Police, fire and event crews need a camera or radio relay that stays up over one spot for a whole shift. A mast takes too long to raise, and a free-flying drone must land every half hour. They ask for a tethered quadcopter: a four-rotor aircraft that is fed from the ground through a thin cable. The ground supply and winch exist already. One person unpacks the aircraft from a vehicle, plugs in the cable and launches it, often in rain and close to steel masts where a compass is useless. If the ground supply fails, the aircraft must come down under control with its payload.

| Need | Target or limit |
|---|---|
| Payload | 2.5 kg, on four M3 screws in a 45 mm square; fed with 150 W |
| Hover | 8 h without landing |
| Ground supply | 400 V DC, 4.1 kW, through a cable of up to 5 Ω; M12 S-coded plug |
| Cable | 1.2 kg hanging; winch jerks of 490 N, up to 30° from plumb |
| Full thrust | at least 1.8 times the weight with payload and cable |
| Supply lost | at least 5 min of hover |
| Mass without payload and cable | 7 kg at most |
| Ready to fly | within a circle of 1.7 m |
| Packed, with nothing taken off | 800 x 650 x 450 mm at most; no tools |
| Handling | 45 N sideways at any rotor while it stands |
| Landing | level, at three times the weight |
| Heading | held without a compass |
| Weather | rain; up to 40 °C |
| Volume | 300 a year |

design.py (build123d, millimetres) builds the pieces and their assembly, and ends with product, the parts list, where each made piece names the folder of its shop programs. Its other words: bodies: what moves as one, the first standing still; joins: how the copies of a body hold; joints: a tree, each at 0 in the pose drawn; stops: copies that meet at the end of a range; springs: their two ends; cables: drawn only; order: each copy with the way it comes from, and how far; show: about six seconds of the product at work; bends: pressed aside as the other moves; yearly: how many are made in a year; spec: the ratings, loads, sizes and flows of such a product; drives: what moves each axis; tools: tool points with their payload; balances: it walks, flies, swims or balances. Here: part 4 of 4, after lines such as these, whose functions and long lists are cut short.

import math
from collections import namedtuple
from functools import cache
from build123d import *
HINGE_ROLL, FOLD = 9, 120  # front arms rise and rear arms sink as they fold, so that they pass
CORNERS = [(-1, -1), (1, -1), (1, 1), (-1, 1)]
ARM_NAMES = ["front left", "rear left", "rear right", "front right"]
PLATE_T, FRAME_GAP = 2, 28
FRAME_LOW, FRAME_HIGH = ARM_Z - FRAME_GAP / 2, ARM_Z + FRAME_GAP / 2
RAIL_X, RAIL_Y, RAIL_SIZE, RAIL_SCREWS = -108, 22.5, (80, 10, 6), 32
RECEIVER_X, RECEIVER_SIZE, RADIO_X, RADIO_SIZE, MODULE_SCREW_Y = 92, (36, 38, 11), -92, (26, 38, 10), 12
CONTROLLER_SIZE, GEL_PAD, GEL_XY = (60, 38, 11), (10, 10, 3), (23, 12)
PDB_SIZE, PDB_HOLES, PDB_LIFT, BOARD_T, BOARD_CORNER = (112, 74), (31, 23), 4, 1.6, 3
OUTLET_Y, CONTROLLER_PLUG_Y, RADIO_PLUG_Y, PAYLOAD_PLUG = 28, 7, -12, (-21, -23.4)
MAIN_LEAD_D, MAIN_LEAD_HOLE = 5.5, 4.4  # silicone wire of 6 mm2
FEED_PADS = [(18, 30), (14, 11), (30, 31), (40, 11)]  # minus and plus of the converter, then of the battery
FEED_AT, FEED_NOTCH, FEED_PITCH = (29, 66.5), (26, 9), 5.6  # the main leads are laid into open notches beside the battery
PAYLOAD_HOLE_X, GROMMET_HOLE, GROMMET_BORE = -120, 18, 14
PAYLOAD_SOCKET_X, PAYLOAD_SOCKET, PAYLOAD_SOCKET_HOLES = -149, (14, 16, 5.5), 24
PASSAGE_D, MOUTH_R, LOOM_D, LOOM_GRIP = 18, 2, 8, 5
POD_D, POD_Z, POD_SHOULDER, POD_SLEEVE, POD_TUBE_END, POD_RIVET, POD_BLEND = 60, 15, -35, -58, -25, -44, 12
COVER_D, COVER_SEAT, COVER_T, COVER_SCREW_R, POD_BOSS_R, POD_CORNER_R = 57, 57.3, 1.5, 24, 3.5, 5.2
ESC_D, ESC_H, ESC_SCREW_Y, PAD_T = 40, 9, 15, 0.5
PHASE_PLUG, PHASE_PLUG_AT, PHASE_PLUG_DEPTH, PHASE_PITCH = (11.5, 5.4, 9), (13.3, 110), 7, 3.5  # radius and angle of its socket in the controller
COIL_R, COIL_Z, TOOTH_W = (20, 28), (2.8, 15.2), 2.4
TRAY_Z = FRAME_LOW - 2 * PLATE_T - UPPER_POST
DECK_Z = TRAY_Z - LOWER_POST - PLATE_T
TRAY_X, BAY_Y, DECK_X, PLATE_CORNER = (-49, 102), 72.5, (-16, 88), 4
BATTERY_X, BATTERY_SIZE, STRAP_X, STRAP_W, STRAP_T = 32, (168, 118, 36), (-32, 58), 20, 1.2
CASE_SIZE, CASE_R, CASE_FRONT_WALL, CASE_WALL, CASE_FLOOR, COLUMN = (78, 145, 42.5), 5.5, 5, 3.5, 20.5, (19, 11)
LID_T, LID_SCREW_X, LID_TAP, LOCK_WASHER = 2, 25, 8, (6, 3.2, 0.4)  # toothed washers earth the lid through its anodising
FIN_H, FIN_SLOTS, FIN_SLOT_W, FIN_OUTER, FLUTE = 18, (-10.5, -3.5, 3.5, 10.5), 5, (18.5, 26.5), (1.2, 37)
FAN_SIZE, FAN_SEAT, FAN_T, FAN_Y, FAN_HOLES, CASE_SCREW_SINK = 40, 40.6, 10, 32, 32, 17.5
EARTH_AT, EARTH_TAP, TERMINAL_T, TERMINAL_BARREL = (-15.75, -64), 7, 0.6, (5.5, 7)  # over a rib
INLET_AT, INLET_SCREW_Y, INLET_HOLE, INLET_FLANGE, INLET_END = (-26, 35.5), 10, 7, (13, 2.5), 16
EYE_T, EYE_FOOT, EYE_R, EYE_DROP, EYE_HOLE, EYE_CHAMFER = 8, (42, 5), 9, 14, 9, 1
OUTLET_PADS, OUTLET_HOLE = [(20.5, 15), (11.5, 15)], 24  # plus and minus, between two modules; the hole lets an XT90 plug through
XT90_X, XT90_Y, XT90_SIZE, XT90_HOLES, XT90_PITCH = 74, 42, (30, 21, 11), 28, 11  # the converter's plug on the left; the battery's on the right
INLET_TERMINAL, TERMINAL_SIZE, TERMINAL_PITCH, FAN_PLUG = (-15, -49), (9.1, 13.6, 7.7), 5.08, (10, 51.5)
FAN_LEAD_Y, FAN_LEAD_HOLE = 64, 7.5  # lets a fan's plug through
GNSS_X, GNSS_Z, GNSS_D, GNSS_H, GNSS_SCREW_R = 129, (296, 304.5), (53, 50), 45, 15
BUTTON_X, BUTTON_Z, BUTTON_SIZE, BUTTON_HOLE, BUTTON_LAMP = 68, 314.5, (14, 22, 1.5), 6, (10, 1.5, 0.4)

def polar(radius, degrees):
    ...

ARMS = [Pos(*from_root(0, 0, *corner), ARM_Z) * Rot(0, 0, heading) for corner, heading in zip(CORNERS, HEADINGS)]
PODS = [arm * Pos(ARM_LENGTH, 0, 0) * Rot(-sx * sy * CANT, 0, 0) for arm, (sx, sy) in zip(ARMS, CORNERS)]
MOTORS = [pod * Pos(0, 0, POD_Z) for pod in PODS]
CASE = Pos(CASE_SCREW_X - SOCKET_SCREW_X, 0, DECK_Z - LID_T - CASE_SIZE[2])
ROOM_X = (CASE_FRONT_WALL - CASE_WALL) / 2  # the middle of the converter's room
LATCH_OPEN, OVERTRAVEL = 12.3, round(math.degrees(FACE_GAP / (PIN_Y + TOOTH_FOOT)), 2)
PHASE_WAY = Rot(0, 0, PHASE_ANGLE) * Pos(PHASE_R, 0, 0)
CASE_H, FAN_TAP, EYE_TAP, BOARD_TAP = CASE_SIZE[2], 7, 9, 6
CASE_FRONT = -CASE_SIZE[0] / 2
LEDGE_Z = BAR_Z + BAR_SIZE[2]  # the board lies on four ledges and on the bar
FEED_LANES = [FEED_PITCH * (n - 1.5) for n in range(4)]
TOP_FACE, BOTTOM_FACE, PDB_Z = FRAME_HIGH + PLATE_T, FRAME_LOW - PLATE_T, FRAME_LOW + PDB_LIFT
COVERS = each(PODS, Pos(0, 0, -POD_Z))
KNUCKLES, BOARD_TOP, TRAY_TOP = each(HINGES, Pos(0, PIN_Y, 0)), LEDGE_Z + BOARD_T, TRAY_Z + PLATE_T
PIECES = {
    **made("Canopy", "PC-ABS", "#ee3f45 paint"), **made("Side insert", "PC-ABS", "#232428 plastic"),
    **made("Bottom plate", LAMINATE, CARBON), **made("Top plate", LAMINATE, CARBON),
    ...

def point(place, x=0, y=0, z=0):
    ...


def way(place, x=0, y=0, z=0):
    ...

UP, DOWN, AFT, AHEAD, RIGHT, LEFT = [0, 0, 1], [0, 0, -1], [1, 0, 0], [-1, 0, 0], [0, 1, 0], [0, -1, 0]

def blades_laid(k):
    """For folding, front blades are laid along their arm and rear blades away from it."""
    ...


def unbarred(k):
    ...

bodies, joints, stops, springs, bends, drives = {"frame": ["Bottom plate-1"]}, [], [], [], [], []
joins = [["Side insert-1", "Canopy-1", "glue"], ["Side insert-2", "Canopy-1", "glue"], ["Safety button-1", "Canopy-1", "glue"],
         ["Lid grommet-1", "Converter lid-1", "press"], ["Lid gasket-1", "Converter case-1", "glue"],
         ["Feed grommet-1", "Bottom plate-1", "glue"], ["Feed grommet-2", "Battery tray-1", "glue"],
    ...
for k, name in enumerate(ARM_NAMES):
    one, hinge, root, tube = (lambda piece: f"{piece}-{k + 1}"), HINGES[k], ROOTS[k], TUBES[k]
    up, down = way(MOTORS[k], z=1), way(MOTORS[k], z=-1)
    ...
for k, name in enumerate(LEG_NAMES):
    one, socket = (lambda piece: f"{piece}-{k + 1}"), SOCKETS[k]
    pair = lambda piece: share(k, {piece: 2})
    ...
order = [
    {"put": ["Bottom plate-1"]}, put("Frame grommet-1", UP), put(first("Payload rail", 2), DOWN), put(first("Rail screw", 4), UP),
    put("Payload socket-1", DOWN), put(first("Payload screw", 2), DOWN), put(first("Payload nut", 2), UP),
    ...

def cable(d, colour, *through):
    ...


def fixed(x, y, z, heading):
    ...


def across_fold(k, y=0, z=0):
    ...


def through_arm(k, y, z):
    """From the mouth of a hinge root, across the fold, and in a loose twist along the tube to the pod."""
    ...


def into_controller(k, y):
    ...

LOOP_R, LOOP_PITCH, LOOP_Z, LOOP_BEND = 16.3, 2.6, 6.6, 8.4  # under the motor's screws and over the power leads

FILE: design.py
def phase_loop(k, n):
    """From the plug nearly once round the pod, and up through the slot: slack enough to hold the cover 60 mm below the pod. n is -1, 0 or 1."""
    body, pod = f"{ARM_NAMES[k]} arm", PODS[k]
    plug, slot = pod * Rot(0, 0, PHASE_PLUG_AT[1]) * Pos(PHASE_PLUG_AT[0] + n * PHASE_PITCH, 0, 0), pod * PHASE_WAY * Pos(0, -n * PHASE_PITCH, 0)
    level = lambda place, reach, heading: (body, point(place, *polar(reach, heading), LOOP_Z), way(place, *polar(1, heading)))
    upright = lambda place, z: (body, point(place, z=z), way(pod, z=1))
    return [upright(plug, COVER_T + PAD_T + ESC_H - PHASE_PLUG_DEPTH + PHASE_PLUG[2] - POD_Z), level(plug, LOOP_BEND, 105),
            *[level(pod * Rot(0, 0, angle) * Pos(LOOP_R + n * LOOP_PITCH, 0, 0), 0, 90) for angle in (200, 250, 300, 350)],
            level(slot, -LOOP_BEND, 42), upright(slot, LOOP_Z + LOOP_BEND), upright(slot, POD_Z + COIL_Z[0] - 0.6)]


# Rails and leads:
#   400 V, 3.3 A in hover and 10.2 A at most: tether socket -> terminal on the converter board -> fuse and filter -> each of three converter modules
#   Earth: tether socket -> its own screw in the converter case, and on to the lid through toothed washers.
#     The pilot pin is linked to it, and the ground supply switches on only while that loop is closed
#   50 V, 25 A in hover and 81 A at most, of the modules' 105 A: converter modules -> supply connector -> soldered leads -> ideal diode on the distribution board -> bus.
#     The diode keeps the battery out of a dead or shorted converter, and so off the tether. Each fan hangs on this rail through its own 0.5 A fuse
#   37 V, 42 V when full, 81 A at most: rescue battery, with its 100 A fuse -> battery connector -> soldered leads -> second ideal diode -> bus.
#     The bus stays at 43 V or more at full power on a tether of 5 ohms, so the battery gives nothing until the tether fails
#   Bus, 5 A a motor in hover and 19 A at most: distribution board -> speed controller in each pod -> three phase leads, 19 A for 1.5 N m
#   Braking: neither diode takes current back, so a chopper on the distribution board switches 3.4 ohms across the bus from 56.7 V down to 55.5 V.
#     It takes 940 W; four rotors, braked with 5 A each from full speed, give 770 W. The regulators bear 60 V, the capacitors 63 V, the controllers 75 V
#   Bus, 5 A, through a fuse: distribution board -> payload socket
#   12 V, 1.5 A: regulator on the distribution board -> radio
#   5 V, 2 A: regulator on the distribution board -> flight controller -> satellite receiver and safety button
#   Signals: flight controller -> each speed controller, radio, receiver and payload socket; it reads converter and battery ahead of their diodes,
#     and each motor's current from its controller; the safety button cuts the four motor signals
#   Coaxial: receiver -> both satellite antennas; radio -> rod antenna. The motors have no brakes or encoders.
# The plugs on the leads' ends are not drawn, and a signal lead's cores are drawn as one
PLUG_Z, CONTROLLER_Z = PDB_Z + BOARD_T + 3, TOP_FACE + GEL_PAD[2] + 5
CONTROLLER_END, BOARD_END = CONTROLLER_SIZE[0] / 2 - 2, PDB_SIZE[0] / 2
PLUG_END = BOARD_END - 11  # the power plugs reach so far into their sockets
cables = []
for k, (sx, sy) in enumerate(CORNERS):
    ahead = [sx, 0, 0]
    for colour, side in (("red", -1), ("black", 1)):
        plug = [fixed(sx * x, sy * OUTLET_Y + sx * side * 2.5, PLUG_Z, ahead) for x in (PLUG_END, BOARD_END)]
        cables += [cable(3.2, colour, *plug, *through_arm(k, side * 1.7, 0), into_controller(k, side * 2.5))]
    cables += [cable(2, "white", fixed(sx * CONTROLLER_END, sy * 9, CONTROLLER_Z, ahead), fixed(sx * 58, sy * 14, FRAME_HIGH, [sx * 0.6, sy * 0.3, -0.74]),
                     *through_arm(k, 0, 2.1), into_controller(k, 6)), cable(LOOM_D, "black", *across_fold(k))]
    cables += [cable(2.5, colour, *phase_loop(k, n)) for n, colour in enumerate(("yellow", "blue", "black"), -1)]
XT90_FRONT, XT90_REAR = XT90_X - XT90_SIZE[0] / 2, XT90_X + XT90_SIZE[0] / 2
XT90_Z, RECEIVER_TOP, RADIO_TOP = DECK_Z + PLATE_T + XT90_SIZE[2] / 2, FRAME_LOW + RECEIVER_SIZE[2], FRAME_LOW + RADIO_SIZE[2]
MAIN_BEND = 3 * MAIN_LEAD_D + 1


def in_case(x, y, z, heading):
    return "frame", point(CASE, x, y, z), heading


def up_to_board(n):
    """The n-th main lead, from under the tray, up beside the battery, and over onto its pad."""
    lane, (x, y), crest = FEED_AT[0] + FEED_LANES[n], FEED_PADS[n], PDB_Z + BOARD_T + MAIN_BEND
    aside = [round((x - lane) / (FEED_AT[1] - OUTLET_Y), 2), -1, 0]
    far = [fixed(lane, FEED_AT[1] - MAIN_BEND, crest, LEFT), fixed((2 * lane + x) / 3, y + MAIN_BEND, crest, aside)]
    over = far if y < OUTLET_Y else [fixed((lane + x) / 2, (FEED_AT[1] + y) / 2, crest, aside)]
    return [*[fixed(lane, FEED_AT[1], z, UP) for z in (TRAY_Z - 1, PDB_Z + BOARD_T)], *over, fixed(x, y, PDB_Z + BOARD_T, DOWN)]


for colour, side, (pad_x, pad_y) in zip(("red", "black"), (1, -1), OUTLET_PADS):
    supply_y, battery_y, n = side * XT90_PITCH / 2 - XT90_Y, side * XT90_PITCH / 2 + XT90_Y, (side + 1) // 2
    turn, lane = MAIN_BEND + (1 - n) * XT90_PITCH, FEED_AT[0] + FEED_LANES[n]
    cables += [
        cable(1.8, colour, in_case(CASE_FRONT + CASE_FRONT_WALL, INLET_AT[0] + 1.3 * side, INLET_AT[1] - 0.5, AFT),
              in_case(ROOM_X + INLET_TERMINAL[0] + side * TERMINAL_PITCH / 2, INLET_TERMINAL[1] + TERMINAL_SIZE[1] / 2 - 2, BOARD_TOP + 3, LEFT)),
        cable(MAIN_LEAD_D, colour, *[in_case(ROOM_X + pad_x, pad_y, z, UP) for z in (BOARD_TOP, CASE_H + LID_T + 1.5)],
              fixed(CASE.position.X + ROOM_X + pad_x + turn, pad_y, DECK_Z + turn + 2, AFT), fixed(XT90_REAR + 2 + turn, turn + supply_y, XT90_Z + turn / 4, [0, -1, -0.2]), fixed(XT90_REAR, supply_y, XT90_Z, AHEAD)),
        cable(MAIN_LEAD_D, colour, fixed(XT90_FRONT, supply_y, XT90_Z, AHEAD), fixed(lane, supply_y + turn + 10, XT90_Z, RIGHT),
              fixed(lane, FEED_AT[1] - 26, XT90_Z, RIGHT), *up_to_board(n)),
        cable(MAIN_LEAD_D, colour, fixed(BATTERY_X + BATTERY_SIZE[0] / 2, battery_y, TRAY_Z + 14, AFT),
              fixed(BATTERY_X + BATTERY_SIZE[0] / 2 + 20, battery_y, TRAY_Z - 8, DOWN), *[fixed(x, battery_y, XT90_Z, AHEAD) for x in (TRAY_X[1] + 12, XT90_REAR)]),
        cable(MAIN_LEAD_D, colour, fixed(XT90_FRONT, battery_y, XT90_Z, AHEAD), *up_to_board(n + 2))]
for d, colour, y in ((1.8, "green", -1), (1.2, "white", 1)):  # earth and pilot
    x = EARTH_AT[0] + TERMINAL_BARREL[0]
    cables += [cable(d, colour, in_case(CASE_FRONT + CASE_FRONT_WALL, INLET_AT[0] + y, INLET_AT[1] + 1.6, [1, -0.3, 0.3]), in_case(-25 + y, -44, BOARD_TOP + 5.5, LEFT),
                     in_case(-19 + y / 2, -59 + y, BOARD_TOP + 5, [0.8, -0.55, -0.2]), in_case(x, EARTH_AT[1] + y / 2, CASE_FLOOR + TERMINAL_BARREL[1], DOWN))]
for side in (-1, 1):
    for colour, step in (("red", side), ("black", -side)):
        lane = FIN_SLOTS[-1] - step
        cables += [cable(1, colour, in_case(lane, side * (FAN_Y + FAN_SIZE / 2), FAN_T / 2, [0, side, 0]), in_case(lane, side * FAN_LEAD_Y, FIN_H - 2, UP),
                         in_case(lane, side * FAN_LEAD_Y, LEDGE_Z - 2, UP), in_case(ROOM_X + FAN_PLUG[0] - step, side * (FAN_PLUG[1] + 5), BOARD_TOP + 2.5, [0, -side, 0]))]
RADIO_END, RECEIVER_END, PAYLOAD_Z = RADIO_X + RADIO_SIZE[0] / 2, RECEIVER_X + RECEIVER_SIZE[0] / 2, BOTTOM_FACE - 3.3


def to_payload(y):
    return [fixed(RADIO_X - 6, y, RADIO_TOP + 9, [-1, 0, -0.2]), fixed(PAYLOAD_HOLE_X + 3, y, FRAME_LOW + 1, [-0.5, 0, -0.87]),
            *[fixed(x, y, PAYLOAD_Z, AHEAD) for x in (PAYLOAD_HOLE_X - GROMMET_BORE / 2, PAYLOAD_SOCKET_X + PAYLOAD_SOCKET[0] / 2)]]


def service_loop(end, z):
    """Slack round a satellite antenna's socket, so that the canopy can be held 80 mm up while it is plugged in."""
    x = end * GNSS_X
    return [fixed(x + end * 6, -22, z, [end, 0, 0]), fixed(x + end * 26, 0, z, RIGHT), fixed(x + end * 12, 22, z, [-end, 0, 0]), fixed(x, 10, z, LEFT),
            fixed(x, 0, GNSS_Z[end > 0] - 7, UP)]


cables += [
    *[cable(1, colour, fixed(-BOARD_END, CONTROLLER_PLUG_Y + y, PLUG_Z, AHEAD), fixed(-67, 4 + y / 2, FRAME_HIGH - 10, UP), fixed(-CONTROLLER_END, 2 + y / 2, CONTROLLER_Z, AFT))
      for colour, y in (("black", 3), ("red", 0.8), ("blue", -2.8), ("yellow", -5))],
    *[cable(1, colour, fixed(RECEIVER_X - 10, y, RECEIVER_TOP, UP), fixed(66, y, FRAME_HIGH - 2, [-0.7, 0, 0.7]), fixed(CONTROLLER_END, y, CONTROLLER_Z, AHEAD))
      for colour, y in (("red", 2.4), ("black", 3.5), ("white", 6.5))],
    cable(2, "white", fixed(RADIO_X + 6, -8, RADIO_TOP, UP), fixed(-66, -7, FRAME_HIGH - 1, [0.8, 0, 0.6]), fixed(-CONTROLLER_END, -6.5, CONTROLLER_Z, AFT)),
    *[cable(1.2, colour, fixed(-BOARD_END, RADIO_PLUG_Y + y, PLUG_Z, AHEAD), fixed(RADIO_END, RADIO_PLUG_Y + y, FRAME_LOW + 6, AHEAD)) for colour, y in (("red", -1), ("black", 1))],
    *[cable(2, colour, *[fixed(PAYLOAD_PLUG[0] + 2 * side, y, PLUG_Z + 1, LEFT) for y in (PAYLOAD_PLUG[1] - 4, -44)], fixed(PAYLOAD_PLUG[0] + 2 * side, -52, PLUG_Z + 8, UP),
            fixed(PAYLOAD_PLUG[0] - 4 + 2 * side, -43, PLUG_Z + 15, [-0.4, 0.9, 0]), fixed(-62, -27 + side, PLUG_Z + 11, [-0.9, 0.4, 0]), *to_payload(2 * side - 1.5))
      for colour, side in (("red", 1), ("black", -1))],
    cable(2, "white", fixed(-CONTROLLER_END, -2.5, CONTROLLER_Z, AHEAD), fixed(-66, -2.5, FRAME_HIGH - 1, [-0.8, 0, -0.6]), *to_payload(3.5)),
    *[cable(1, colour, fixed(CONTROLLER_END, y, CONTROLLER_Z, AFT), fixed(BUTTON_X + 8, y - 17, TOP_FACE + 2.5, AFT), fixed(BUTTON_X + 23 - y, 0, TOP_FACE + 2.5, RIGHT),
            fixed(BUTTON_X + 10, 16 - y, TOP_FACE + 2.5, AHEAD), fixed(BUTTON_X + y, 7, TOP_FACE + 3, LEFT), fixed(BUTTON_X + y, 0, BUTTON_Z, UP))
      for colour, y in (("red", 1.1), ("white", 0), ("black", -1.1))],
    cable(2, "#b0733a", fixed(RECEIVER_X - 8, -10, RECEIVER_TOP, UP), fixed(66, -10, FRAME_HIGH - 6, AHEAD), fixed(-40, -19, FRAME_HIGH - 3, AHEAD),
          fixed(RADIO_X, -22, FRAME_HIGH - 5, [-1, 0, -0.2]), *service_loop(-1, FRAME_LOW + 8)),
    cable(2, "#b0733a", fixed(RECEIVER_END, -10, FRAME_LOW + 6, AFT), *service_loop(1, FRAME_LOW + 12)),
    cable(2, "#b0733a", fixed(RADIO_END - 4, -14, RADIO_TOP, UP), fixed(-62, -21, FRAME_HIGH - 5, AFT), fixed(40, -22, FRAME_HIGH - 4, AFT),
          *through_arm(1, 0, -2.1), (f"{ARM_NAMES[1]} arm", point(PODS[1], -8, 0, 2.5), way(PODS[1], x=1)), (f"{ARM_NAMES[1]} arm", point(COVERS[1], z=6), DOWN)),
]

SPIN = {f"{name} rotor": sx * sy * -1440 for name, (sx, sy) in zip(ARM_NAMES, CORNERS)}
LAID = {joint: angle for k in range(4) for joint, angle in blades_laid(k).items()}
UNBARRED = {joint: angle for k in range(4) for joint, angle in unbarred(k).items()}
show = [{"move": SPIN, "seconds": 3, "steady": True},
        {"move": {**LAID, **UNBARRED}, "seconds": 0.8}, {"move": {f"{name} latch": LATCH_OPEN for name in ARM_NAMES}, "seconds": 0.3},
        {"move": {f"{name} fold": FOLD for name in ARM_NAMES if "front" in name}, "seconds": 1.2},
        {"move": {f"{name} fold": FOLD for name in ARM_NAMES if "rear" in name}, "seconds": 1.2}]

product = {
    "name": "Tethered quadcopter", "yearly": 300, "pieces": PIECES, "bodies": bodies, "joins": joins, "joints": joints, "stops": stops, "springs": springs,
    "bends": bends, "drives": drives, "balances": True, "cables": cables, "order": order, "show": show,
    "tools": [{"on": "Payload rail-1", "at": [RAIL_X, 0, BOTTOM_FACE - RAIL_SIZE[2]], "payload_kg": 2.5}],
    "spec": {
        "grams": 6400,
        "volts": 400, "watts": 4100,  # with all four motors at their limit and the payload on; 1300 W in hover
        "loads": [{"on": "Tether eye-1", "newtons": 490, "way": [0.5, 0, -0.866], "at": point(CASE, z=-EYE_DROP)},  # a jerk of the winch, at 30 degrees
                  *[{"on": f"Motor pod-{k + 1}", "newtons": 54, "way": UP, "at": point(MOTORS[k])} for k in range(2)],  # full speed; the right arms mirror these
                  {"on": "Motor pod-1", "newtons": 45, "way": way(ARMS[0], y=1), "at": point(PODS[0])},  # a push against the latch that slides the skids
                  {"on": "Tether eye-1", "newtons": 490, "way": DOWN, "at": point(CASE, z=-EYE_DROP)}],
    },
}
